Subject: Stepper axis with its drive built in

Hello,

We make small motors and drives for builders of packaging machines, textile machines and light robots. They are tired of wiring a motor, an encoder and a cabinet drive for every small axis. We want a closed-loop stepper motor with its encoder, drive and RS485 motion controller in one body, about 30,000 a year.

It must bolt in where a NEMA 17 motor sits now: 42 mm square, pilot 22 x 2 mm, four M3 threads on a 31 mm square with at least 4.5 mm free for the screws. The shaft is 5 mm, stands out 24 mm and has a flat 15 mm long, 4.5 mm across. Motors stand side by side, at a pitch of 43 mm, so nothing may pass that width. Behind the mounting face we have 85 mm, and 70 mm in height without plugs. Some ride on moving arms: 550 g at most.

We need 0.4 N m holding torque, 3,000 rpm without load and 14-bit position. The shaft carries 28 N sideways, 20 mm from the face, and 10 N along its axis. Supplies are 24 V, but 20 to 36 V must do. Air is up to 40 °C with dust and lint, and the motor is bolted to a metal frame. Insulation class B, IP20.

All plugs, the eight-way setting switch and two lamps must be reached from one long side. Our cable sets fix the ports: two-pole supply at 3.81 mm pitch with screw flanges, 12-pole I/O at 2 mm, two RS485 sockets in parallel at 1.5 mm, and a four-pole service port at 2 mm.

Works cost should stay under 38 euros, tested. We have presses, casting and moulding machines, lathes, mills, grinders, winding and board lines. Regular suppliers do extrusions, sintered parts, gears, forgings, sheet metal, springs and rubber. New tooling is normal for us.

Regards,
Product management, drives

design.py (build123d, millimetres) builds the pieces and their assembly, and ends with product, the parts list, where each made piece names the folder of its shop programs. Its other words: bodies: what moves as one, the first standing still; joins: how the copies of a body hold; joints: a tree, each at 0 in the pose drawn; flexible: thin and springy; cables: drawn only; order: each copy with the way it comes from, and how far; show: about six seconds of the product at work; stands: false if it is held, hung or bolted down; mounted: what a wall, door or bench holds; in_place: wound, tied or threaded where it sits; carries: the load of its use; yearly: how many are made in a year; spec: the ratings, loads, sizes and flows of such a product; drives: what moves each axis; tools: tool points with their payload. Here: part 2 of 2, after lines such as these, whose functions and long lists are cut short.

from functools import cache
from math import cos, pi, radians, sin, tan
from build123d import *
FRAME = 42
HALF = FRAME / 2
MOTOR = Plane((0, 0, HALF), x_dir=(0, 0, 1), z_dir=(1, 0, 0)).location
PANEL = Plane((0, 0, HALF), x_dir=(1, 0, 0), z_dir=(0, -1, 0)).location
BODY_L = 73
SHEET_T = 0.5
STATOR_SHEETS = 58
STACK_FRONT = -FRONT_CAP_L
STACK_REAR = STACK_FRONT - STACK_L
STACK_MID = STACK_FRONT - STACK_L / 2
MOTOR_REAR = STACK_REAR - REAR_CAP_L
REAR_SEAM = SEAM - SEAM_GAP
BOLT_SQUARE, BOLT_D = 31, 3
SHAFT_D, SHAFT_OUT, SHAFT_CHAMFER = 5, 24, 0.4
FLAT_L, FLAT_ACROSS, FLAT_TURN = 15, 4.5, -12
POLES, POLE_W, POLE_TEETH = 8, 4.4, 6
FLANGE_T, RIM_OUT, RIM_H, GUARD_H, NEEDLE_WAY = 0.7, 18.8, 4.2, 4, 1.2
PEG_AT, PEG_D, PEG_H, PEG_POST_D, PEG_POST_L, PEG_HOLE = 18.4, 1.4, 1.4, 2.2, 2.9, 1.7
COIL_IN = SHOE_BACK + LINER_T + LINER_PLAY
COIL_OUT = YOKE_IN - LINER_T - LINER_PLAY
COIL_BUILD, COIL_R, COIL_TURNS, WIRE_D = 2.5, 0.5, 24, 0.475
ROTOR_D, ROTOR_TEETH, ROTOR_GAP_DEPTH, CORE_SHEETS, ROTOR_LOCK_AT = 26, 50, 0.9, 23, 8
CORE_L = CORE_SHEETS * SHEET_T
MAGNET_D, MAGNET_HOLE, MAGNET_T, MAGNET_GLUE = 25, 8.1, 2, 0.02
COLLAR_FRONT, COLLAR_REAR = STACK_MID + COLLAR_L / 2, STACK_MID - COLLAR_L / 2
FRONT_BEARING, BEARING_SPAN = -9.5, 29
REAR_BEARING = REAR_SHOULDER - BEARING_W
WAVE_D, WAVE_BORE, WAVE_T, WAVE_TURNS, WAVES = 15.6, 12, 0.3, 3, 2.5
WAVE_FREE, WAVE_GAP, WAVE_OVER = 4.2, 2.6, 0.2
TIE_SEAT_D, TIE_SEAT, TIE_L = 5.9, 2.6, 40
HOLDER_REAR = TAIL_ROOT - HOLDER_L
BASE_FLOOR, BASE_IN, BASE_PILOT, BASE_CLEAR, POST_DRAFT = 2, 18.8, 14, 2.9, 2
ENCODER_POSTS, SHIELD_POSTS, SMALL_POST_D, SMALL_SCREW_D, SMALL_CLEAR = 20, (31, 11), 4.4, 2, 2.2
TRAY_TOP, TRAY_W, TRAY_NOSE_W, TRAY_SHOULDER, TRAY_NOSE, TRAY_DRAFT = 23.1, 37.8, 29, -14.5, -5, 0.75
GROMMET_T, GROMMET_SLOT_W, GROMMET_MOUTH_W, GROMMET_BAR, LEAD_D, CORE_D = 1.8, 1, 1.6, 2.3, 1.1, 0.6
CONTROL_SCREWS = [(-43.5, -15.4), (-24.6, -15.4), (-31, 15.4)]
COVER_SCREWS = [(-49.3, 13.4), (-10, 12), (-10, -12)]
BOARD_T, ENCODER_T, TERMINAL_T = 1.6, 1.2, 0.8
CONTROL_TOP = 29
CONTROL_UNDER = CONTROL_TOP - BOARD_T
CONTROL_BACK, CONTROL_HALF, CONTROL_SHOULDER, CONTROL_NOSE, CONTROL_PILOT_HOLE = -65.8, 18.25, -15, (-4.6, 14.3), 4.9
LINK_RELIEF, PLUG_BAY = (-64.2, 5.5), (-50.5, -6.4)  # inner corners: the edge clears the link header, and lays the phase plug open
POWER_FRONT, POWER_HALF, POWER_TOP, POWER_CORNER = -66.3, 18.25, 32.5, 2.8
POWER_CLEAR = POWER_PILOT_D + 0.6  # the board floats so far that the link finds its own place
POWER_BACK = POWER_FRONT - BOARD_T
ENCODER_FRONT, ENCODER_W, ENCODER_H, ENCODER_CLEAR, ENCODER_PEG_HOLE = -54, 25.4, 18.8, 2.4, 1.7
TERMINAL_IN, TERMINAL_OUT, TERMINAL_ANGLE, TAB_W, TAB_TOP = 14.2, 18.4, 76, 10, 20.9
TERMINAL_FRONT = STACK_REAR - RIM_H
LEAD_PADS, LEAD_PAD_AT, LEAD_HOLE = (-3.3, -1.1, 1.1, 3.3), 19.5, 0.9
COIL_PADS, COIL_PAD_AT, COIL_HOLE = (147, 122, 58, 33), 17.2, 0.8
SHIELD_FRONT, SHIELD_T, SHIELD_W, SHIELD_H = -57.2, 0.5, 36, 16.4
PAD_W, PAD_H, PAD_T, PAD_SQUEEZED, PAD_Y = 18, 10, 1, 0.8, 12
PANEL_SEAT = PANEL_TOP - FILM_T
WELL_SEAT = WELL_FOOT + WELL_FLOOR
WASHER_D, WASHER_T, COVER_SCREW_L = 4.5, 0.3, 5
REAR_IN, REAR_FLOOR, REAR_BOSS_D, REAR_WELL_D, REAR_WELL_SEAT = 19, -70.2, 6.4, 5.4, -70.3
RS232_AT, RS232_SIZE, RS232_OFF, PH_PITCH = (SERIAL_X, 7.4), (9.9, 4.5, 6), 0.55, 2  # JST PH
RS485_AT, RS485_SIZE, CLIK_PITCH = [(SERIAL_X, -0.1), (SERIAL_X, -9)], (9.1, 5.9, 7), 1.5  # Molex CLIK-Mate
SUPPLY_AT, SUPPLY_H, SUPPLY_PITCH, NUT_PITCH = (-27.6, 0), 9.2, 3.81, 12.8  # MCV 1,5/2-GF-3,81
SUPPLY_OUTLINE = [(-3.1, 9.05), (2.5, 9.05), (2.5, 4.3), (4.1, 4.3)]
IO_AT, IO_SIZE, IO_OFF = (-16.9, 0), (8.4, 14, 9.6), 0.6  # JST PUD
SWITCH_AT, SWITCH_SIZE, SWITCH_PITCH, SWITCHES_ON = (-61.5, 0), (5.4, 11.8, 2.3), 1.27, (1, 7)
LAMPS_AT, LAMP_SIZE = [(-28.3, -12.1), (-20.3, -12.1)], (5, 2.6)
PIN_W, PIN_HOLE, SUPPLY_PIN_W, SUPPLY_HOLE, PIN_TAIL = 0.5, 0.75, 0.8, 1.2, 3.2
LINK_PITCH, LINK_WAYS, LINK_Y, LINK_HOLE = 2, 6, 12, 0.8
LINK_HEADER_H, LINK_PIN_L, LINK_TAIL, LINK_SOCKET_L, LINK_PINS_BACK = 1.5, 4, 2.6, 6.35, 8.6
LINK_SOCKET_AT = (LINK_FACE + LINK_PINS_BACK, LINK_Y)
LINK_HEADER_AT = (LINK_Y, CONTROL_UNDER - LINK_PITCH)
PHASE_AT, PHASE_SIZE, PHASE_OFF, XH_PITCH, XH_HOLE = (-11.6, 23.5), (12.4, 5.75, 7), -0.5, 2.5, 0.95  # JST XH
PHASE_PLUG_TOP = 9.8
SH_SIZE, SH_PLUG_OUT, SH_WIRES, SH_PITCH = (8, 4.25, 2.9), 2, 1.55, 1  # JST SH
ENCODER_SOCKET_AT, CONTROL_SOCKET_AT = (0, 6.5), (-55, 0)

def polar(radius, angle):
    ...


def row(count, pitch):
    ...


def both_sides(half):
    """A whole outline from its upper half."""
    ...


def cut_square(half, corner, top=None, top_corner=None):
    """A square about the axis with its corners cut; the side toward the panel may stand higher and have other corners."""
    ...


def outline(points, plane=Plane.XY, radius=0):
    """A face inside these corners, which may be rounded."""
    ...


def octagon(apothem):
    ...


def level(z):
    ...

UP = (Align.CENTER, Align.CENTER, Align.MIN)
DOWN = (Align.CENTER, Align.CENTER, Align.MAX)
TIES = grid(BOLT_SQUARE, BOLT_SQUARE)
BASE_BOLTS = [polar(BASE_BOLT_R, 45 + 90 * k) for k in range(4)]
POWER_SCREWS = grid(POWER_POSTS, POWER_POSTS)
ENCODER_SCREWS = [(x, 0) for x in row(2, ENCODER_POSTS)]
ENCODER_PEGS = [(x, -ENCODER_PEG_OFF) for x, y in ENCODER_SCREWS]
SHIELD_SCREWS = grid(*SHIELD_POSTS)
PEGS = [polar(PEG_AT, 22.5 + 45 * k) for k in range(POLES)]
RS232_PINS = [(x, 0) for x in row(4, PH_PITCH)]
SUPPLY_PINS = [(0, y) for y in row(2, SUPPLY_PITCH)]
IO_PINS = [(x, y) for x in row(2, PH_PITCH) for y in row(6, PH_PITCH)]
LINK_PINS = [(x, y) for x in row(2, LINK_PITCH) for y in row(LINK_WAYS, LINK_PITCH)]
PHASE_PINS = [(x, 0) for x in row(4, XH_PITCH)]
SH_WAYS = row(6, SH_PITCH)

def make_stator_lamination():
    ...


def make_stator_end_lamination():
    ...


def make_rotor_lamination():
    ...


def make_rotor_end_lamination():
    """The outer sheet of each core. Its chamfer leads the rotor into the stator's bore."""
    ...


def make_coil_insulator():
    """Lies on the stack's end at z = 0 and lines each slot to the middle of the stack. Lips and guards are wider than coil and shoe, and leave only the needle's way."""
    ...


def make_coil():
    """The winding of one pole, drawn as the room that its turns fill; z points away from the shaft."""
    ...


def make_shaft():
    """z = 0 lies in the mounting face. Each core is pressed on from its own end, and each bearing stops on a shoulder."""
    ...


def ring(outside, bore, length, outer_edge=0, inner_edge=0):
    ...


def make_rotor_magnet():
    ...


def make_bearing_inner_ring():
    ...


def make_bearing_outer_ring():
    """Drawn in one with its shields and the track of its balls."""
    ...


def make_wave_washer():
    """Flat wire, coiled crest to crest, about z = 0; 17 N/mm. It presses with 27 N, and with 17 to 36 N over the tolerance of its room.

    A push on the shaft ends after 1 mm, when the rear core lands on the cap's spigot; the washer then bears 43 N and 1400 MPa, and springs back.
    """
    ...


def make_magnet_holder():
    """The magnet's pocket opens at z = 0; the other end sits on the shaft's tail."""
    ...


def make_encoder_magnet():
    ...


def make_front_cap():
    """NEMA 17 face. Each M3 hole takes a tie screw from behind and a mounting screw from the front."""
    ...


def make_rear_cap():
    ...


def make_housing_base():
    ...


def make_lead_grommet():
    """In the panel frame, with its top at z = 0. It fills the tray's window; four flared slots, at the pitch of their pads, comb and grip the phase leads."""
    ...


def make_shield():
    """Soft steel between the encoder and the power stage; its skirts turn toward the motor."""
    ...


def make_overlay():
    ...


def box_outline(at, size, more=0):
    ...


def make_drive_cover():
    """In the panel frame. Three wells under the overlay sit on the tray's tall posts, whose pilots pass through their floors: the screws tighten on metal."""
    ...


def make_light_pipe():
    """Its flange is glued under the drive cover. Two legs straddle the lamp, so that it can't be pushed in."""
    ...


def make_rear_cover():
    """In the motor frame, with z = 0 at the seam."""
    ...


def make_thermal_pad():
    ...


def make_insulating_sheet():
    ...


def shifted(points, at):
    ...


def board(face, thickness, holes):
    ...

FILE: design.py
def control_face():
    rear = [(LINK_RELIEF[0], CONTROL_HALF), LINK_RELIEF, (CONTROL_BACK, LINK_RELIEF[1]), (CONTROL_BACK, PLUG_BAY[1]), PLUG_BAY, (PLUG_BAY[0], -CONTROL_HALF)]
    return outline(rear + both_sides([(CONTROL_SHOULDER, CONTROL_HALF), CONTROL_NOSE]), radius=0.6)


def power_face():
    return outline(cut_square(POWER_HALF, POWER_CORNER, POWER_TOP), radius=1)


def encoder_face():
    return outline(box_outline((0, 0), (ENCODER_W, ENCODER_H)), radius=2)


def terminal_face():
    with BuildSketch() as face:
        add(outline(octagon(TERMINAL_OUT)))
        add(outline([(0, 0), polar(FRAME, 90 - TERMINAL_ANGLE), (0, FRAME), polar(FRAME, 90 + TERMINAL_ANGLE)]), mode=Mode.INTERSECT)
        Rectangle(TAB_W, TAB_TOP, align=(Align.CENTER, Align.MIN))
        Circle(TERMINAL_IN, mode=Mode.SUBTRACT)
        fillet(face.vertices(), 0.6)
    return face.sketch


def make_control_board():
    pins = shifted(RS232_PINS, RS232_AT) + shifted(IO_PINS, IO_AT)
    return board(control_face(), BOARD_T, [(SMALL_CLEAR, CONTROL_SCREWS), (CONTROL_PILOT_HOLE, COVER_SCREWS), (PIN_HOLE, pins),
                                           (LINK_HOLE, shifted(LINK_PINS, LINK_SOCKET_AT)), (SUPPLY_HOLE, shifted(SUPPLY_PINS, SUPPLY_AT))])


def make_power_board():
    link = shifted([(y, x) for x, y in LINK_PINS], LINK_HEADER_AT)
    return board(power_face(), BOARD_T, [(POWER_CLEAR, POWER_SCREWS), (LINK_HOLE, link), (XH_HOLE, shifted(PHASE_PINS, PHASE_AT))])


def make_encoder_board():
    return board(encoder_face(), ENCODER_T, [(ENCODER_CLEAR, ENCODER_SCREWS), (ENCODER_PEG_HOLE, ENCODER_PEGS)])


def make_terminal_board():
    return board(terminal_face(), TERMINAL_T, [(PEG_HOLE, PEGS[:4]), (LEAD_HOLE, [(x, LEAD_PAD_AT) for x in LEAD_PADS]), (COIL_HOLE, [polar(COIL_PAD_AT, turn) for turn in COIL_PADS])])


# ---------------------------------------------------------------- bought parts, to their catalogue sizes; z = 0 on the board

def make_rs232_header():
    length, width, height = RS232_SIZE
    with BuildPart() as header:
        with Locations((0, RS232_OFF)):
            Box(*RS232_SIZE, align=UP)
        with Locations((0, RS232_OFF, height)):
            Box(length - 1.1, width - 1.1, height - 1.6, align=DOWN, mode=Mode.SUBTRACT)
        with Locations((0, RS232_OFF - width / 2, height)):
            Box(3.9, 1.2, height - 1.6, align=DOWN, mode=Mode.SUBTRACT)
        with Locations((0, 0, height)):
            Box(length, 0.9, 2.5, align=DOWN, mode=Mode.SUBTRACT)
        with Locations(*RS232_PINS):
            Box(PIN_W, PIN_W, height, align=UP, mode=Mode.SUBTRACT)
    return header.part


def pin(width, top, tail=PIN_TAIL):
    with BuildPart() as part:
        with Locations((0, 0, -tail)):
            Box(width, width, top + tail, align=UP)
        chamfer(part.edges().group_by(Axis.Z)[-1], width / 4)
    return part.part


def make_rs232_pin():
    return pin(PIN_W, 5)


def make_io_pin():
    return pin(PIN_W, 6.2)


def make_supply_pin():
    return pin(SUPPLY_PIN_W, 8)


def make_rs485_socket():
    length, width, height = RS485_SIZE
    mouth = [(3.35, 1.5), (3.35, -0.35), (3.95, -0.35), (3.95, -1.15), (3.55, -1.15), (3.55, -1.8), (2.9, -1.8), (2.9, -0.2)]
    with BuildPart() as socket:
        extrude(outline(box_outline((0, 0), RS485_SIZE), radius=0.35), height)
        extrude(outline(mouth + [(-x, y) for x, y in mouth[::-1]], level(height)), 1.5 - height, mode=Mode.SUBTRACT)
        with Locations((0, 2.05, height)):
            Box(6.7, 1.1, 1, align=DOWN, mode=Mode.SUBTRACT)
        with Locations(*[(x, 1.1, height) for x in row(4, CLIK_PITCH)]):
            Box(0.3, 3, height - 1.5, align=DOWN, mode=Mode.SUBTRACT)
        with Locations(*[(x, 0) for x in row(4, CLIK_PITCH)]):
            add(make_rs485_contact(), mode=Mode.SUBTRACT)
        # the pocket for the plug's latch
        with Locations((0, -1.55, height)):
            Box(4.65, 1.5, 3, align=DOWN, mode=Mode.SUBTRACT)
        with Locations((0, -2.6, height)):
            Box(4.65, 0.8, 0.8, align=DOWN, mode=Mode.SUBTRACT)
        with Locations((0, -1.3)):
            Box(3, 0.8, height, align=UP, mode=Mode.SUBTRACT)
    return socket.part


def make_rs485_contact():
    blade = [(2.6, 5.8), (2.1, 5.8), (2.1, 2.2), (1.5, 2.2), (1.2, 5.6), (0.3, 4.8), (0.8, 4.2), (0.9, 1.5)]
    tail = [(2.1, 1.5), (2.1, 0), (3.7, 0), (3.7, 0.3), (2.6, 0.3)]
    with BuildPart() as contact:
        extrude(outline(blade + tail, Plane.YZ), 0.15, both=True)
    return contact.part


def make_supply_header():
    mouth = [(-2.45, 1.55), (2, 1.55), (2, 0.95), (2.6, 0.95), (3.5, 1.45)]
    with BuildPart() as header:
        extrude(outline(both_sides(SUPPLY_OUTLINE)), SUPPLY_H)
        for at in SUPPLY_PINS:
            extrude(outline(shifted(both_sides(mouth), at), level(SUPPLY_H)), 2.2 - SUPPLY_H, mode=Mode.SUBTRACT)
        with Locations(*SUPPLY_PINS):
            Box(SUPPLY_PIN_W, SUPPLY_PIN_W, SUPPLY_H, align=UP, mode=Mode.SUBTRACT)
        with Locations(*[(0, y, SUPPLY_H) for y in row(2, NUT_PITCH)]):
            Cylinder(1.75, 4, align=DOWN, mode=Mode.SUBTRACT)
            Cylinder(1.1, 7, align=DOWN, mode=Mode.SUBTRACT)
    return header.part


def make_flange_nut():
    with BuildPart() as nut:
        add(ring(3.5, 2, 4, inner_edge=0.3))
        with PolarLocations(1.85, 14):
            Cylinder(0.25, 4, align=UP, mode=Mode.SUBTRACT)
    return nut.part


def make_io_header():
    width, length, height = IO_SIZE
    back, front = IO_OFF - width / 2, IO_OFF + width / 2
    mouth = [(back + 0.9, length / 2 - 0.7), (front - 1, length / 2 - 0.7), (front - 1, 4.25), (2.5, 4.25)]
    with BuildPart() as header:
        extrude(outline(box_outline((IO_OFF, 0), IO_SIZE), radius=0.3), height)
        extrude(outline(both_sides(mouth), level(height)), 2.2 - height, mode=Mode.SUBTRACT)
        # the key, with the catch for the plug's latch
        extrude(outline(both_sides([(3.05, 2.4), (front, 2.4)])), height, mode=Mode.SUBTRACT)
        extrude(outline(both_sides([(3.05, 3.45), (front, 3.45)]), level(height)), -3, mode=Mode.SUBTRACT)
        extrude(outline([(3.05, height - 0.5), (3.05, height - 2.5), (3.55, height - 2.5), (3.55, height - 1.8)], Plane.XZ), 1, both=True)
        with Locations(*[(back + 0.9, y, height) for y in row(2, 7.4)]):
            Box(0.8, 0.9, height - 2.2, align=DOWN, mode=Mode.SUBTRACT)
        with Locations(*IO_PINS):
            Box(PIN_W, PIN_W, height, align=UP, mode=Mode.SUBTRACT)
    return header.part


def make_dip_switch():
    with BuildPart() as switch:
        Box(*SWITCH_SIZE, align=UP)
        with Locations(*[(-0.3, y, SWITCH_SIZE[2]) for y in row(8, SWITCH_PITCH)]):
            Box(2.4, 0.8, 0.6, align=DOWN, mode=Mode.SUBTRACT)
        with Locations(*[(0, y) for y in row(8, SWITCH_PITCH)]):
            Box(SWITCH_SIZE[0] + 0.8, 0.4, 1, align=UP)
    return switch.part


def make_dip_slider():
    with BuildPart() as slider:
        Box(1.3, 0.8, 1.1, align=UP)
        chamfer(slider.edges().group_by(Axis.Z)[-1].filter_by(Axis.Y), 0.2)
    return slider.part


def make_link_header():
    """On the power board; its plastic stays behind the control board's edge."""
    with BuildPart() as header:
        Box(LINK_WAYS * LINK_PITCH, 2 * LINK_PITCH, LINK_HEADER_H, align=UP)
        with Locations(*[(y, x) for x, y in LINK_PINS]):
            Box(PIN_W, PIN_W, LINK_HEADER_H, align=UP, mode=Mode.SUBTRACT)
    return header.part


def make_link_pin():
    return pin(PIN_W, LINK_HEADER_H + LINK_PIN_L, LINK_TAIL)


def make_link_socket():
    """A right-angle socket under the control board, with funnelled mouths to the rear."""
    mouth = Plane.YZ.offset(-LINK_PINS_BACK)
    ways = [(y, -LINK_PITCH - x) for x, y in LINK_PINS]
    with BuildPart() as socket:
        with Locations((LINK_SOCKET_L / 2 - LINK_PINS_BACK, 0)):
            Box(LINK_SOCKET_L, LINK_WAYS * LINK_PITCH, 2 * LINK_PITCH, align=DOWN)
        for size, depth, taper in ((PIN_W, LINK_PIN_L, 0), (3 * PIN_W, 0.6, 42)):
            with BuildSketch(mouth):
                with Locations(*ways):
                    Rectangle(size, size)
            extrude(amount=depth, taper=taper, mode=Mode.SUBTRACT)
        for (x, y), (_, z) in zip(LINK_PINS, ways):
            body, w = LINK_SOCKET_L - LINK_PINS_BACK, 0.1
            bent = [(x - w, 2.8), (x + w, 2.8), (x + w, z - w), (body, z - w), (body, z + w), (x - w, z + w)]
            extrude(outline(bent, Plane.XZ.offset(y)), PIN_W / 2, both=True)
    return socket.part


def phase_plug_outline():
    """The plug's body with its two key ribs."""
    half = [(5.4, 1.55), (5.4, -2.55), (4.3, -2.55), (4.3, -3.3), (3.3, -3.3), (3.3, -2.55)]
    return half + [(-x, y) for x, y in half[::-1]]


def make_phase_header():
    with BuildPart() as header:
        with Locations((0, PHASE_OFF)):
            Box(*PHASE_SIZE, align=UP)
        extrude(outline(phase_plug_outline(), level(2)), PHASE_SIZE[2], mode=Mode.SUBTRACT)
        with Locations(*[(x, y, 1.4) for x, y in PHASE_PINS]):
            Box(0.64, 0.64, 8.8)
    return header.part


def make_phase_plug():
    with BuildPart() as plug:
        extrude(outline(phase_plug_outline(), level(2)), PHASE_PLUG_TOP - 2)
        with Locations(*PHASE_PINS):
            Box(0.64, 0.64, 6, align=UP, mode=Mode.SUBTRACT)
        with Locations(*[(x, y, PHASE_PLUG_TOP) for x, y in PHASE_PINS]):
            Box(1.9, 2.2, 2, align=DOWN, mode=Mode.SUBTRACT)
    return plug.part


def encoder_plug_section(y):
    """The plug across its pins, with a key on each side; it goes in toward -y."""
    half = [(3.1, 0.7), (3.1, 1.1), (3.5, 1.1), (3.5, 1.7), (3.1, 1.7), (3.1, 2.4)]
    return outline(half + [(-x, z) for x, z in half[::-1]], Plane.XZ.offset(-y))


def make_encoder_socket():
    with BuildPart() as socket:
        Box(*SH_SIZE, align=UP)
        extrude(encoder_plug_section(SH_SIZE[1] / 2), 3, mode=Mode.SUBTRACT)
    return socket.part


def make_encoder_plug():
    with BuildPart() as plug:
        extrude(encoder_plug_section(SH_SIZE[1] / 2 + SH_PLUG_OUT), 3 + SH_PLUG_OUT)
    return plug.part


def make_encoder_chip():
    """TSSOP-14, centred on the axis."""
    with BuildPart() as chip:
        with Locations((0, 0, 0.1)):
            Box(4.4, 5, 1, align=UP)
        with Locations(*[(0, y) for y in row(7, 0.65)]):
            Box(6.4, 0.25, 0.2, align=UP)
    return chip.part


def make_screw(d, length, head_d, head_h):
    """ISO 7045 pan head with a cross recess."""
    with BuildPart() as screw:
        Cylinder(head_d / 2, head_h, align=UP)
        fillet(screw.edges().group_by(Axis.Z)[-1], 0.55 * head_h)
        Cylinder(d / 2, length, align=DOWN)
        chamfer(screw.edges().group_by(Axis.Z)[0], 0.12 * d)
        wing = [(-0.48 * d, head_h), (-0.15 * d, 0.35 * head_h), (0.15 * d, 0.35 * head_h), (0.48 * d, head_h)]
        for plane in (Plane.XZ, Plane.YZ):
            extrude(outline(wing, plane), 0.1 * d, both=True, mode=Mode.SUBTRACT)
    return screw.part


def make_drive_cover_screw():
    """A pan head screw on its captive washer."""
    with BuildPart() as screw:
        Cylinder(WASHER_D / 2, WASHER_T, align=UP)
        with Locations((0, 0, WASHER_T)):
            add(make_screw(SMALL_SCREW_D, COVER_SCREW_L, 4, 1.6))
    return screw.part


# ---------------------------------------------------------------- places

FLIP = Rot(0, 180, 0)
ROTOR = MOTOR * Rot(Z=FLAT_TURN)
CORE_PLACES = [ROTOR * Pos(Z=COLLAR_REAR) * FLIP, ROTOR * Pos(Z=COLLAR_FRONT)]
ON_CONTROL = PANEL * Pos(Z=CONTROL_TOP)
UNDER_CONTROL = PANEL * Pos(Z=CONTROL_UNDER)
ON_POWER = MOTOR * Pos(Z=POWER_FRONT)
ON_ENCODER = MOTOR * Pos(Z=ENCODER_FRONT)
PHASE_PLACE = ON_POWER * Pos(*PHASE_AT) * Rot(Z=180)
SOCKET_PLACES = [ON_ENCODER * Pos(*ENCODER_SOCKET_AT), UNDER_CONTROL * Pos(*CONTROL_SOCKET_AT) * Rot(Z=90) * FLIP]
SLIDERS = [(0.25 if k + 1 in SWITCHES_ON else -0.85, y, SWITCH_SIZE[2] - 0.6) for k, y in enumerate(row(8, SWITCH_PITCH))]

if __name__ == "__main__":
    stator_sheet, rotor_sheet, rotor_end = make_stator_lamination(), make_rotor_lamination(), make_rotor_end_lamination()
    insulator, coil = make_coil_insulator(), make_coil()
    inner_ring, outer_ring = make_bearing_inner_ring(), make_bearing_outer_ring()
    light_pipe, rs485_socket, rs485_contact, flange_nut, slider = make_light_pipe(), make_rs485_socket(), make_rs485_contact(), make_flange_nut(), make_dip_slider()
    rs232_pin, io_pin, supply_pin, link_pin = make_rs232_pin(), make_io_pin(), make_supply_pin(), make_link_pin()
    encoder_socket, encoder_plug = make_encoder_socket(), make_encoder_plug()
    tie_screw, base_screw, rear_screw = make_screw(3, TIE_L, 5.6, 2.4), make_screw(2.5, 6, 5, 2.1), make_screw(2.5, 10, 5, 2.1)
    small_screw, cover_screw = make_screw(2, 5, 4, 1.6), make_drive_cover_screw()

    assembly = Compound(children=[
        MOTOR * FLIP * make_front_cap(),  # Front cap-1
        MOTOR * Pos(Z=MOTOR_REAR) * make_rear_cap(),  # Rear cap-1
        *[MOTOR * Pos(Z=STACK_REAR + k * SHEET_T) * stator_sheet for k in range(STATOR_SHEETS - 1)],  # Stator lamination
        MOTOR * Pos(Z=STACK_FRONT - SHEET_T) * make_stator_end_lamination(),  # Stator end lamination-1
        MOTOR * Pos(Z=STACK_FRONT) * insulator,  # Coil insulator-1
        MOTOR * Pos(Z=STACK_REAR) * FLIP * insulator,  # Coil insulator-2
        *[MOTOR * Rot(Z=90 + k * 360 / POLES) * Pos(COIL_IN, 0, STACK_MID) * Rot(Y=90) * coil for k in range(POLES)],  # Coil
        MOTOR * Pos(Z=TERMINAL_FRONT - TERMINAL_T) * make_terminal_board(),  # Terminal board-1
        *[MOTOR * Pos(x, y, MOTOR_REAR + TIE_SEAT) * FLIP * tie_screw for x, y in TIES],  # Tie screw
        ROTOR * make_shaft(),  # Shaft-1
        *[core * Pos(Z=k * SHEET_T) * rotor_sheet for core in CORE_PLACES for k in range(CORE_SHEETS - 1)],  # Rotor lamination
        *[core * Pos(Z=CORE_L - SHEET_T) * rotor_end for core in CORE_PLACES],  # Rotor end lamination
        ROTOR * Pos(Z=STACK_MID - MAGNET_T / 2) * make_rotor_magnet(),  # Rotor magnet-1
        *[ROTOR * Pos(Z=z) * inner_ring for z in (FRONT_BEARING, REAR_BEARING)],  # Bearing inner ring
        *[MOTOR * Pos(Z=z) * outer_ring for z in (FRONT_BEARING, REAR_BEARING)],  # Bearing outer ring
        MOTOR * Pos(Z=REAR_BEARING - WAVE_GAP / 2) * make_wave_washer(),  # Wave washer-1
        ROTOR * Pos(Z=HOLDER_REAR) * make_magnet_holder(),  # Magnet holder-1
        ROTOR * Pos(Z=HOLDER_REAR) * make_encoder_magnet(),  # Encoder magnet-1
        MOTOR * Pos(Z=MOTOR_REAR) * make_housing_base(),  # Housing base-1
        *[MOTOR * Pos(x, y, MOTOR_REAR - BASE_FLOOR) * FLIP * base_screw for x, y in BASE_BOLTS],  # Base screw
        PANEL * Pos(Z=TRAY_TOP) * make_lead_grommet(),  # Lead grommet-1
        ON_ENCODER * Pos(Z=-ENCODER_T) * make_encoder_board(),  # Encoder board-1
        ON_ENCODER * make_encoder_chip(),  # Encoder chip-1
        *[place * encoder_socket for place in SOCKET_PLACES],  # Encoder socket
        *[place * encoder_plug for place in SOCKET_PLACES],  # Encoder plug
        *[ON_ENCODER * Pos(x, y, -ENCODER_T) * FLIP * small_screw for x, y in ENCODER_SCREWS],  # Encoder screw
        MOTOR * Pos(Z=SHIELD_FRONT - SHIELD_T) * make_shield(),  # Shield-1
        *[MOTOR * Pos(x, y, SHIELD_FRONT - SHIELD_T) * FLIP * small_screw for x, y in SHIELD_SCREWS],  # Shield screw
        PANEL * Pos(Z=TRAY_TOP) * make_insulating_sheet(),  # Insulating sheet-1
        UNDER_CONTROL * make_control_board(),  # Control board-1
        *[ON_CONTROL * Pos(*at) * small_screw for at in CONTROL_SCREWS],  # Control board screw
        ON_CONTROL * Pos(*RS232_AT) * make_rs232_header(),  # RS232 header-1
        *[ON_CONTROL * Pos(*at) * rs232_pin for at in shifted(RS232_PINS, RS232_AT)],  # RS232 pin
        *[ON_CONTROL * Pos(*at) * rs485_socket for at in RS485_AT],  # RS485 socket
        *[ON_CONTROL * Pos(at[0] + x, at[1]) * rs485_contact for at in RS485_AT for x in row(4, CLIK_PITCH)],  # RS485 contact
        ON_CONTROL * Pos(*SUPPLY_AT) * make_supply_header(),  # Supply header-1
        *[ON_CONTROL * Pos(*at) * supply_pin for at in shifted(SUPPLY_PINS, SUPPLY_AT)],  # Supply pin
        *[ON_CONTROL * Pos(SUPPLY_AT[0], y, SUPPLY_H - 4) * flange_nut for y in row(2, NUT_PITCH)],  # Flange nut
        ON_CONTROL * Pos(*IO_AT) * make_io_header(),  # IO header-1
        *[ON_CONTROL * Pos(*at) * io_pin for at in shifted(IO_PINS, IO_AT)],  # IO pin
        ON_CONTROL * Pos(*SWITCH_AT) * make_dip_switch(),  # DIP switch-1
        *[ON_CONTROL * Pos(*SWITCH_AT) * Pos(*at) * slider for at in SLIDERS],  # DIP slider
        UNDER_CONTROL * Pos(*LINK_SOCKET_AT) * make_link_socket(),  # Link socket-1
        MOTOR * Pos(Z=POWER_BACK) * make_power_board(),  # Power board-1
        ON_POWER * Pos(*LINK_HEADER_AT) * make_link_header(),  # Link header-1
        *[ON_POWER * Pos(*LINK_HEADER_AT) * Pos(y, x) * link_pin for x, y in LINK_PINS],  # Link pin
        PHASE_PLACE * make_phase_header(),  # Phase header-1
        PHASE_PLACE * make_phase_plug(),  # Phase plug-1
        MOTOR * Pos(0, PAD_Y, POWER_BACK - PAD_SQUEEZED) * make_thermal_pad(),  # Thermal pad-1
        MOTOR * Pos(Z=REAR_SEAM) * make_rear_cover(),  # Rear cover-1
        *[MOTOR * Pos(x, y, REAR_WELL_SEAT) * FLIP * rear_screw for x, y in POWER_SCREWS],  # Rear cover screw
        PANEL * make_drive_cover(),  # Drive cover-1
        *[ON_CONTROL * Pos(*at) * light_pipe for at in LAMPS_AT],  # Light pipe
        *[PANEL * Pos(x, y, WELL_SEAT) * cover_screw for x, y in COVER_SCREWS],  # Drive cover screw
        PANEL * Pos(Z=PANEL_SEAT) * make_overlay(),  # Overlay-1
    ])


# ---------------------------------------------------------------- the product

def copies(piece, last, first=1):
    return [f"{piece}-{k}" for k in range(first, last + 1)]


def put(names, way, travel=25):
    return {"put": [names] if isinstance(names, str) else names, "from": way, "travel": travel}


def cable(d, finish, *stations):
    """Stations are a point and a heading in the motor frame."""
    return {"d": d, "finish": finish, "through": [["frame", [round(v, 2) for v in (z, -y, HALF + x)], [round(v, 3) for v in (w, -v, u)]] for (x, y, z), (u, v, w) in stations]}


def phase_lead(k, colour):
    """From the terminal board out through the rear cap's notch and the grommet, and beside the other three in one S to the plug. Drawing the plug slackens it."""
    start, end, bend, plug = LEAD_PADS[k], PHASE_AT[0] + PHASE_PINS[k][0], 3.1 * LEAD_D, POWER_FRONT + PHASE_PLUG_TOP
    foot, high = TERMINAL_FRONT + LEAD_D / 2, TRAY_TOP + 1.2
    first = bend + k * (foot - 3 * bend - plug) / 3
    across, second = foot - bend - first, foot - bend - first - plug
    return cable(LEAD_D, colour, ((start, LEAD_PAD_AT, foot), (0, 1, 0)), ((start, high - bend, foot), (0, 1, 0)), ((start, high, foot - bend), (0, 0, -1)),
                 (((start - first + end + second) / 2, high - 0.25 * k, across), (-1, 0, 0)), ((end, PHASE_AT[1], plug), (0, 0, -1)))


def encoder_core(x, colour):
    """From the encoder's plug up the base's cable way, and round a loop into the control board's socket. The loop lets that plug come back by 10 mm."""
    out = SH_SIZE[1] / 2 + SH_PLUG_OUT
    start, end = (ENCODER_SOCKET_AT[1] + out, ENCODER_FRONT + SH_WIRES), (CONTROL_UNDER - SH_WIRES, CONTROL_SOCKET_AT[0] - out)
    low = start[0] + start[1] - end[1]
    r = (end[0] - low) / 2
    return cable(CORE_D, colour, ((x, *start), (0, 1, 0)), ((x, low, end[1]), (0, 0, -1)), ((x, low + r, end[1] - r), (0, 1, 0)), ((x, *end), (0, 0, 1)))


def round_the_poles(radius, z, start, end, steps):
    turns = [start + (end - start) * k / steps for k in range(steps + 1)]
    return [((*polar(radius, turn), z), (*polar(1, turn + (90 if end > start else -90)), 0)) for turn in turns]


def crossover(layer, start, end):
    """The wire runs on to the phase's next coil, which is wound the other way round. It lies taut on the front insulator's rim, behind two pegs."""
    way = 1 if end > start else -1
    top, z = STACK_FRONT + FLANGE_T + COIL_R / 2 + COIL_BUILD + WIRE_D / 2, STACK_FRONT + RIM_H + (layer + 0.5) * 1.1 * WIRE_D
    behind = PEG_AT + PEG_D / 2 + 0.55 * WIRE_D
    points = [(*polar((COIL_IN + COIL_OUT) / 2, start), top), *[(*polar(behind, start + way * turn), z) for turn in (22.5, 67.5)], (*polar((COIL_IN + COIL_OUT) / 2, end), top)]
    stations = []
    for a, b in zip(points, points[1:]):
        run = Vector(b) - Vector(a)
        stations += [(tuple(Vector(a) + run.normalized() * along), tuple(run.normalized())) for along in (0.6, run.length - 0.6)]
    return cable(WIRE_D, "copper", *stations)


def coil_end(pole, pad):
    """The end of a phase runs under the terminal board, inside the pegs, to its pad."""
    z, way = TERMINAL_FRONT + 0.55 * WIRE_D, 1 if pad > pole else -1
    steps = round_the_poles(COIL_IN + 0.6, z, pole, pad - 8 * way, 1 + abs(pad - pole) // 30) if abs(pad - pole) > 20 else round_the_poles(COIL_PAD_AT, z, pole, pad, 1)[:1]
    return cable(WIRE_D, "copper", *steps, ((*polar(COIL_PAD_AT, pad), z), (*polar(1, pad + 75 * way), 0)))


FRONT, REAR, OUTSIDE, INSIDE = [1, 0, 0], [-1, 0, 0], [0, -1, 0], [0, 1, 0]
STATOR = copies("Stator lamination", STATOR_SHEETS - 1) + ["Stator end lamination-1"]
CORES = [copies("Rotor lamination", (k + 1) * (CORE_SHEETS - 1), k * (CORE_SHEETS - 1) + 1) + [f"Rotor end lamination-{k + 1}"] for k in range(2)]
PANEL_PARTS = [["RS232 header-1", *copies("RS232 pin", 4)], ["RS485 socket-1", *copies("RS485 contact", 4)], ["RS485 socket-2", *copies("RS485 contact", 8, 5)],
               ["Supply header-1", *copies("Supply pin", 2), *copies("Flange nut", 2)], ["IO header-1", *copies("IO pin", 12)], ["DIP switch-1", *copies("DIP slider", 8)]]
LINK_PARTS = ["Link header-1", *copies("Link pin", len(LINK_PINS))]
RS232 = "JST PH header B4B-PH-K, 4 pins, 2 mm"
RS485 = "Molex CLIK-Mate socket, vertical, 4 pins, 1.5 mm"
SUPPLY = "header MCV 1,5/2-GF-3,81 with threaded flanges, 8 A"
IO = "JST PUD header B12B-PUDSS, 2 x 6 pins, 2 mm"
LINK = "pin header 2 x 6, 2 mm, 3 A a pin"
SWITCH = "DIP switch DSHP08TJ, 8 ways, 1.27 mm"
CAST = {"material": "aluminium A380", "finish": "#202127 paint"}
LAMINATION = {"material": "electrical steel M400-50A"}
PCB = {"material": "FR4", "finish": "#146b3a plastic"}

product = {
    "name": "Integrated closed-loop stepper motor, NEMA 17, RS485",
    "yearly": 30000,
    "pieces": {
        "Front cap": {"folder": "front_cap", **CAST},
        "Rear cap": {"folder": "rear_cap", **CAST},
        "Stator lamination": {"folder": "stator_lamination", **LAMINATION, "finish": "blackened steel"},
        "Stator end lamination": {"folder": "stator_end_lamination", **LAMINATION, "finish": "blackened steel"},
        "Coil insulator": {"folder": "coil_insulator", "material": "PA6", "finish": "white plastic"},
        # Only the wire is bought: a needle winder lays the coils in place, each drawn as one solid
        "Coil": {"bought": f"enamelled copper winding wire {WIRE_D} mm, class F, {COIL_TURNS} turns", "material": "copper", "finish": "copper", "grams": 3.2},
        "Terminal board": {"folder": "terminal_board", **PCB},

        "Tie screw": {"bought": f"long pan head screw for stepper motors, M3 x {TIE_L}", "material": "bolt steel 23MnB4", "finish": "zinc steel", "grams": 2.5,
                      "threads": [{"male": True, "d": BOLT_D, "pitch": 0.5, "from": [0, 0, 0], "to": [0, 0, -TIE_L]}]},
        "Shaft": {"folder": "shaft", "material": "stainless steel 303", "finish": "stainless steel"},
        "Rotor lamination": {"folder": "rotor_lamination", **LAMINATION, "finish": "steel"},
        "Rotor end lamination": {"folder": "rotor_end_lamination", **LAMINATION, "finish": "steel"},
        "Rotor magnet": {"bought": f"NdFeB ring magnet N38SH {MAGNET_D} x {MAGNET_HOLE} x {MAGNET_T}, axial", "material": "neodymium", "finish": "nickel", "grams": 6.6},
        "Bearing inner ring": {"bought": "BEARING 625"},
        "Bearing outer ring": {"bought": "BEARING 625"},
        "Wave washer": {"bought": f"bearing preload wave washer, crest to crest, {WAVE_TURNS} turns, {WAVE_BORE} x {WAVE_D} x {WAVE_T}, {WAVE_FREE} high",
                        "material": "spring steel", "finish": "blackened steel", "grams": 0.55, "flexible": True},
        "Magnet holder": {"folder": "magnet_holder", "material": "brass C360", "finish": "brass"},
        "Encoder magnet": {"bought": "MAGNET 6x2.5"},  # magnetised across its diameter
        "Housing base": {"folder": "housing_base", **CAST},
        "Base screw": {"bought": "ISO7045 M2.5x6"},
        "Lead grommet": {"folder": "lead_grommet", "material": "silicone", "finish": "black rubber"},
        "Encoder board": {"folder": "encoder_board", **PCB},
        "Encoder chip": {"bought": "AS5047D magnetic encoder, 14 bit, 3.3 V, TSSOP-14", "material": "epoxy", "finish": "black plastic", "grams": 0.06},
        "Encoder socket": {"bought": "JST SH socket SM06B-SRSS-TB, 6 pins", "material": "PA6", "finish": "#e6e0cc plastic", "grams": 0.15},
        "Encoder plug": {"bought": "JST SH plug SHR-06V-S, 6 pins", "material": "PBT-GF30", "finish": "white plastic", "grams": 0.1},
        "Encoder screw": {"bought": "ISO7045 M2x5"},
        "Shield": {"folder": "shield", "material": "steel DC01", "finish": "zinc steel"},
        "Shield screw": {"bought": "ISO7045 M2x5"},
        "Insulating sheet": {"folder": "insulating_sheet", "material": "PET", "finish": "#d9d6c8 plastic"},
        "Control board": {"folder": "control_board", **PCB},
        "Control board screw": {"bought": "ISO7045 M2x5"},
        "RS232 header": {"bought": RS232, "material": "PA6", "finish": "#d3d9df plastic", "grams": 0.15},
        "RS232 pin": {"bought": RS232, "material": "brass C260", "finish": "nickel", "grams": 0.02},
        "RS485 socket": {"bought": RS485, "material": "PA6", "finish": "#f1eee2 plastic", "grams": 0.35},
        "RS485 contact": {"bought": RS485, "material": "phosphor bronze", "finish": "nickel", "grams": 0.015},
        "Supply header": {"bought": SUPPLY, "material": "PA6", "finish": "#aab0c0 plastic", "inside": "#1d1f29 plastic", "grams": 0.9},
        "Supply pin": {"bought": SUPPLY, "material": "brass C260", "finish": "nickel", "grams": 0.06},
        "Flange nut": {"bought": SUPPLY, "material": "brass C360", "finish": "brass", "grams": 0.2},
        "IO header": {"bought": IO, "material": "PA6", "finish": "#eeeed8 plastic", "grams": 0.7},
        "IO pin": {"bought": IO, "material": "brass C260", "finish": "nickel", "grams": 0.02},
        "DIP switch": {"bought": SWITCH, "material": "PA6", "finish": "#17181d plastic", "grams": 0.25},
        "DIP slider": {"bought": SWITCH, "material": "PA6", "finish": "white plastic", "grams": 0.002},
        "Link header": {"bought": LINK, "material": "PA6", "finish": "black plastic", "grams": 0.1},
        "Link pin": {"bought": LINK, "material": "brass C260", "finish": "brass", "grams": 0.02},
        "Power board": {"folder": "power_board", **PCB},
        "Link socket": {"bought": "pin socket 2 x 6, 2 mm, right angle, 3 A a pin", "material": "PA6", "finish": "black plastic", "grams": 0.4},
        "Phase header": {"bought": "JST XH header B4B-XH-A, 4 pins, 3 A", "material": "PA6", "finish": "white plastic", "grams": 0.45},
        "Phase plug": {"bought": "JST XH plug XHP-4, 4 pins, 3 A", "material": "PA6", "finish": "white plastic", "grams": 0.5},
        "Thermal pad": {"folder": "thermal_pad", "material": "silicone", "finish": "#8fa6bd rubber"},
        "Rear cover": {"folder": "rear_cover", **CAST, "finish": "#262833 paint"},
        "Rear cover screw": {"bought": "ISO7045 M2.5x10"},
        "Drive cover": {"folder": "drive_cover", "material": "PC-ABS V0", "finish": "#2b2d37 plastic"},
        "Light pipe": {"folder": "light_pipe", "material": "PC", "finish": "#7d8590 plastic"},
        "Drive cover screw": {"bought": f"pan head screw with captive washer {WASHER_D}, ISO 10644, M2 x {COVER_SCREW_L}", "material": "bolt steel 23MnB4", "finish": "zinc steel", "grams": 0.25,
                              "threads": [{"male": True, "d": SMALL_SCREW_D, "pitch": 0.4, "from": [0, 0, 0], "to": [0, 0, WASHER_T - COVER_SCREW_L]}]},
        "Overlay": {"folder": "overlay", "material": "PC", "finish": "#131522 plastic"},
    },
    "bodies": {
        "frame": ["Front cap-1"],
        "rotor": ["Shaft-1", *CORES[0], *CORES[1], "Rotor magnet-1", *copies("Bearing inner ring", 2), "Magnet holder-1", "Encoder magnet-1"],
    },
    # Tie, base and rear cover screws are set with medium threadlocker; the M2 screws go in dry, since it cracks PC-ABS. It has no join here
    "joins": [
        # The die leaves each peg about 0.02 tight in the next sheet; both are drawn at one size
        *[[a, b, "press"] for stack in (STATOR, *CORES) for a, b in zip(stack, stack[1:])],
        *[[sheet, "Shaft-1", "press"] for core in CORES for sheet in core],
        *[["Rotor magnet-1", core[0], "glue"] for core in CORES],
        *[[ring_, "Shaft-1", "press"] for ring_ in copies("Bearing inner ring", 2)],
        ["Magnet holder-1", "Shaft-1", "glue"],
        ["Encoder magnet-1", "Magnet holder-1", "glue"],
        *[[coil_, former, "tie"] for coil_ in copies("Coil", POLES) for former in copies("Coil insulator", 2)],
        ["Terminal board-1", "Coil insulator-2", "glue"],
        *[[name, "Encoder board-1", "solder"] for name in ("Encoder chip-1", "Encoder socket-1")],
        *[[name, "Control board-1", "solder"] for name in (*[parts[0] for parts in PANEL_PARTS], "Link socket-1", "Encoder socket-2")],
        *[[name, "Control board-1", "solder"] for parts in PANEL_PARTS for name in parts if " pin-" in name or " contact-" in name],
        *[[name, "Power board-1", "solder"] for name in (*LINK_PARTS, "Phase header-1")],
        # The plugs hold by their contacts' grip and their housings' detents, and can be pulled again
        *[[f"Encoder plug-{k}", f"Encoder socket-{k}", "press"] for k in (1, 2)],
        ["Phase plug-1", "Phase header-1", "press"],
        *[[name, "Housing base-1", "glue"] for name in ("Lead grommet-1", "Insulating sheet-1")],
        ["Thermal pad-1", "Rear cover-1", "glue"],  # it sticks by its own tack
        *[[pipe, "Drive cover-1", "glue"] for pipe in copies("Light pipe", 2)],
        # The overlay crosses the seam and hides three screws: it is peeled off and renewed when a cover is opened
        *[["Overlay-1", cover, "glue"] for cover in ("Drive cover-1", "Rear cover-1")],
    ],
    "joints": [{"name": "shaft", "type": "hinge", "on": "frame", "moves": "rotor", "at": [0, 0, HALF], "axis": FRONT}],
    # A stepper's two ratings don't hold together: 0.4 N m is the holding torque at 3 A peak, and 3000 rpm the speed with next to no load.
    # On 24 V it gives at most 0.35 N m at 600 rpm, 0.2 at 1500 and 0.1 at 3000, within the supply's 2 A.
    "drives": [{"joint": "shaft", "by": [STATOR[STATOR_SHEETS // 4], CORES[0][CORE_SHEETS // 2]], "rated": 0.4, "peak": 0.4, "speed": 18000, "brake": False}],
    # The payload is the 28 N that the shaft bears sideways
    "tools": [{"on": "Shaft-1", "at": [20, 0, HALF], "payload_kg": 2.8}],
    # Rails. VM: 20 to 36 V, 2 A, from the supply header through a fuse and a P-channel MOSFET that blocks a reversed supply, and by four link pins to the power board.
    #   A 1500 W surge diode holds it under 58 V; all that hangs on it bears 60 V or more.
    #   12 V, 0.05 A: step-down converter on the power board, for the gate drivers; 3.3 V from it for the current amplifier.
    #   3.3 V, 0.15 A: step-down converter on the control board, for the controller, transceivers, lamps and encoder.
    # Motor: phases A and B, 3 A peak, each from a bridge of four MOSFETs with a 20 milliohm shunt, by four AWG 24 leads on the XH plug.
    # Encoder: 3.3 V and SPI from the control board, by a six-core lead with an SH plug at each end.
    # There is no brake, fan or stop button: input 1 has the controller enable the gate drivers, and an emergency stop cuts VM outside.
    # Braking: from 39 V on VM the controller shorts both windings through the low MOSFETs, so that the load's energy stays in the motor.
    #   The surge diode alone takes a stop from 3000 rpm with five times the rotor's inertia, 2.3 J.
    # Heat: the power board's thermistor has the controller lower the current from 80 C.
    "cables": [
        *[phase_lead(k, f"{colour} plastic") for k, colour in enumerate(("black", "green", "red", "blue"))],
        *[encoder_core(x, f"{colour} plastic") for x, colour in zip(SH_WAYS, ("red", "black", "white", "yellow", "green", "blue"))],
        *[crossover(0, turn, turn - 90) for turn in (90, 0, -90)],
        *[crossover(1, turn, turn + 90) for turn in (45, 135, 225)],
        *[coil_end(pole, pad) for pole, pad in zip((180, 90, 45, -45), COIL_PADS)],
    ],
    # The sheets are really stacked in the die; the wound stator is then honed, and the rotor ground on its shaft, and magnetised only in the closed motor
    "order": [
        {"group": "stator", "steps": [
            {"put": STATOR[:1]}, *[put(sheet, FRONT, 5) for sheet in STATOR[1:]],
            put("Coil insulator-1", FRONT), put("Coil insulator-2", REAR),
            {"put": copies("Coil", POLES), "in_place": "wound"},
            put("Terminal board-1", REAR, 10)]},
        # The press bears on the collar, and then on the first core: its 3 to 6 kN pass through no journal
        {"group": "rotor", "steps": [
            {"put": ["Shaft-1"]}, *[put(name, FRONT, 55) for name in CORES[1]], *[put(name, REAR, 30) for name in ("Rotor magnet-1", *CORES[0])],
            put(["Bearing inner ring-1", "Bearing outer ring-1"], FRONT, 40), put(["Bearing inner ring-2", "Bearing outer ring-2"], REAR)]},
        # The motor is built up on its rear cap, whose pocket centres the wave washer
        {"put": ["Rear cap-1"]}, put("Wave washer-1", FRONT, 15),
        put("@stator", FRONT), put("@rotor", FRONT, 50), put("Front cap-1", FRONT, 40), put(copies("Tie screw", 4), REAR, 50),
        put("Magnet holder-1", REAR, 10), put("Encoder magnet-1", REAR, 10),
        # The base comes from the panel's side, with the phase plug and its leads through its window, and then slides on pilot and peg
        {"put": ["Housing base-1"], "path": [[-4, 0, 0], [0, -50, 0]]}, put(copies("Base screw", 4), REAR), put("Lead grommet-1", OUTSIDE, 10),
        {"group": "encoder", "steps": [{"put": ["Encoder board-1"]}, put(["Encoder chip-1", "Encoder socket-1"], FRONT, 10), put("Encoder plug-1", OUTSIDE, 10)]},
        put("@encoder", REAR), put(copies("Encoder screw", 2), REAR), put("Shield-1", REAR), put(copies("Shield screw", 4), REAR),
        put("Insulating sheet-1", OUTSIDE, 10),
        {"group": "control", "steps": [
            {"put": ["Control board-1"]}, *[put(parts, OUTSIDE, 15) for parts in PANEL_PARTS],
            put(["Link socket-1", "Encoder socket-2"], INSIDE, 10)]},
        # Both leads lie loose while the boards go in. The encoder's is plugged from the open rear, and the phases in the control board's open corner
        put("@control", OUTSIDE), put(copies("Control board screw", 3), OUTSIDE, 20), put("Encoder plug-2", REAR, 10),
        {"group": "power", "steps": [{"put": ["Power board-1"]}, put(LINK_PARTS, FRONT, 10), put("Phase header-1", FRONT, 10)]},
        put("@power", REAR), {"put": ["Phase plug-1"], "path": [[5.2, 0, 0], [0, 0, -1], [0, -12, 0]]},
        {"group": "lid", "steps": [{"put": ["Drive cover-1"]}, put(copies("Light pipe", 2), INSIDE, 20)]},
        put("@lid", OUTSIDE), put(copies("Drive cover screw", 3), OUTSIDE, 20),
        {"group": "back", "steps": [{"put": ["Rear cover-1"]}, put("Thermal pad-1", FRONT, 15)]},
        put("@back", REAR), put(copies("Rear cover screw", 4), REAR, 15),
        put("Overlay-1", OUTSIDE, 10),
    ],
    "show": [{"light": True, "seconds": 0.4}, *[{"move": {"shaft": turn}, "seconds": 0.5} for turn in (90, 180, 270, 360)],
             {"move": {"shaft": 1080}, "seconds": 1.8, "steady": True}, {"move": {"shaft": 0}, "seconds": 2}],
    "carries": [{"on": ["Shaft-1"], "newtons": 28}],
    "stands": False,
    "mounted": ["Front cap-1"],
    # The watts are estimated: the windings' loss and the shaft's work at 600 rpm
    "spec": {
        "size": [BODY_L + SHAFT_OUT, None, FRAME], "grams": 470, "volts": 24, "watts": 40, "ip": 20,
        "mates": [["Front cap-1", "NEMA 17"]],
        "loads": [{"on": "Shaft-1", "newtons": 28, "way": [0, 0, -1], "at": [20, 0, HALF]}, {"on": "Shaft-1", "newtons": 10, "way": REAR, "at": [SHAFT_OUT, 0, HALF]},
                  {"joint": "shaft", "newton_metres": 0.4}],
    },
}
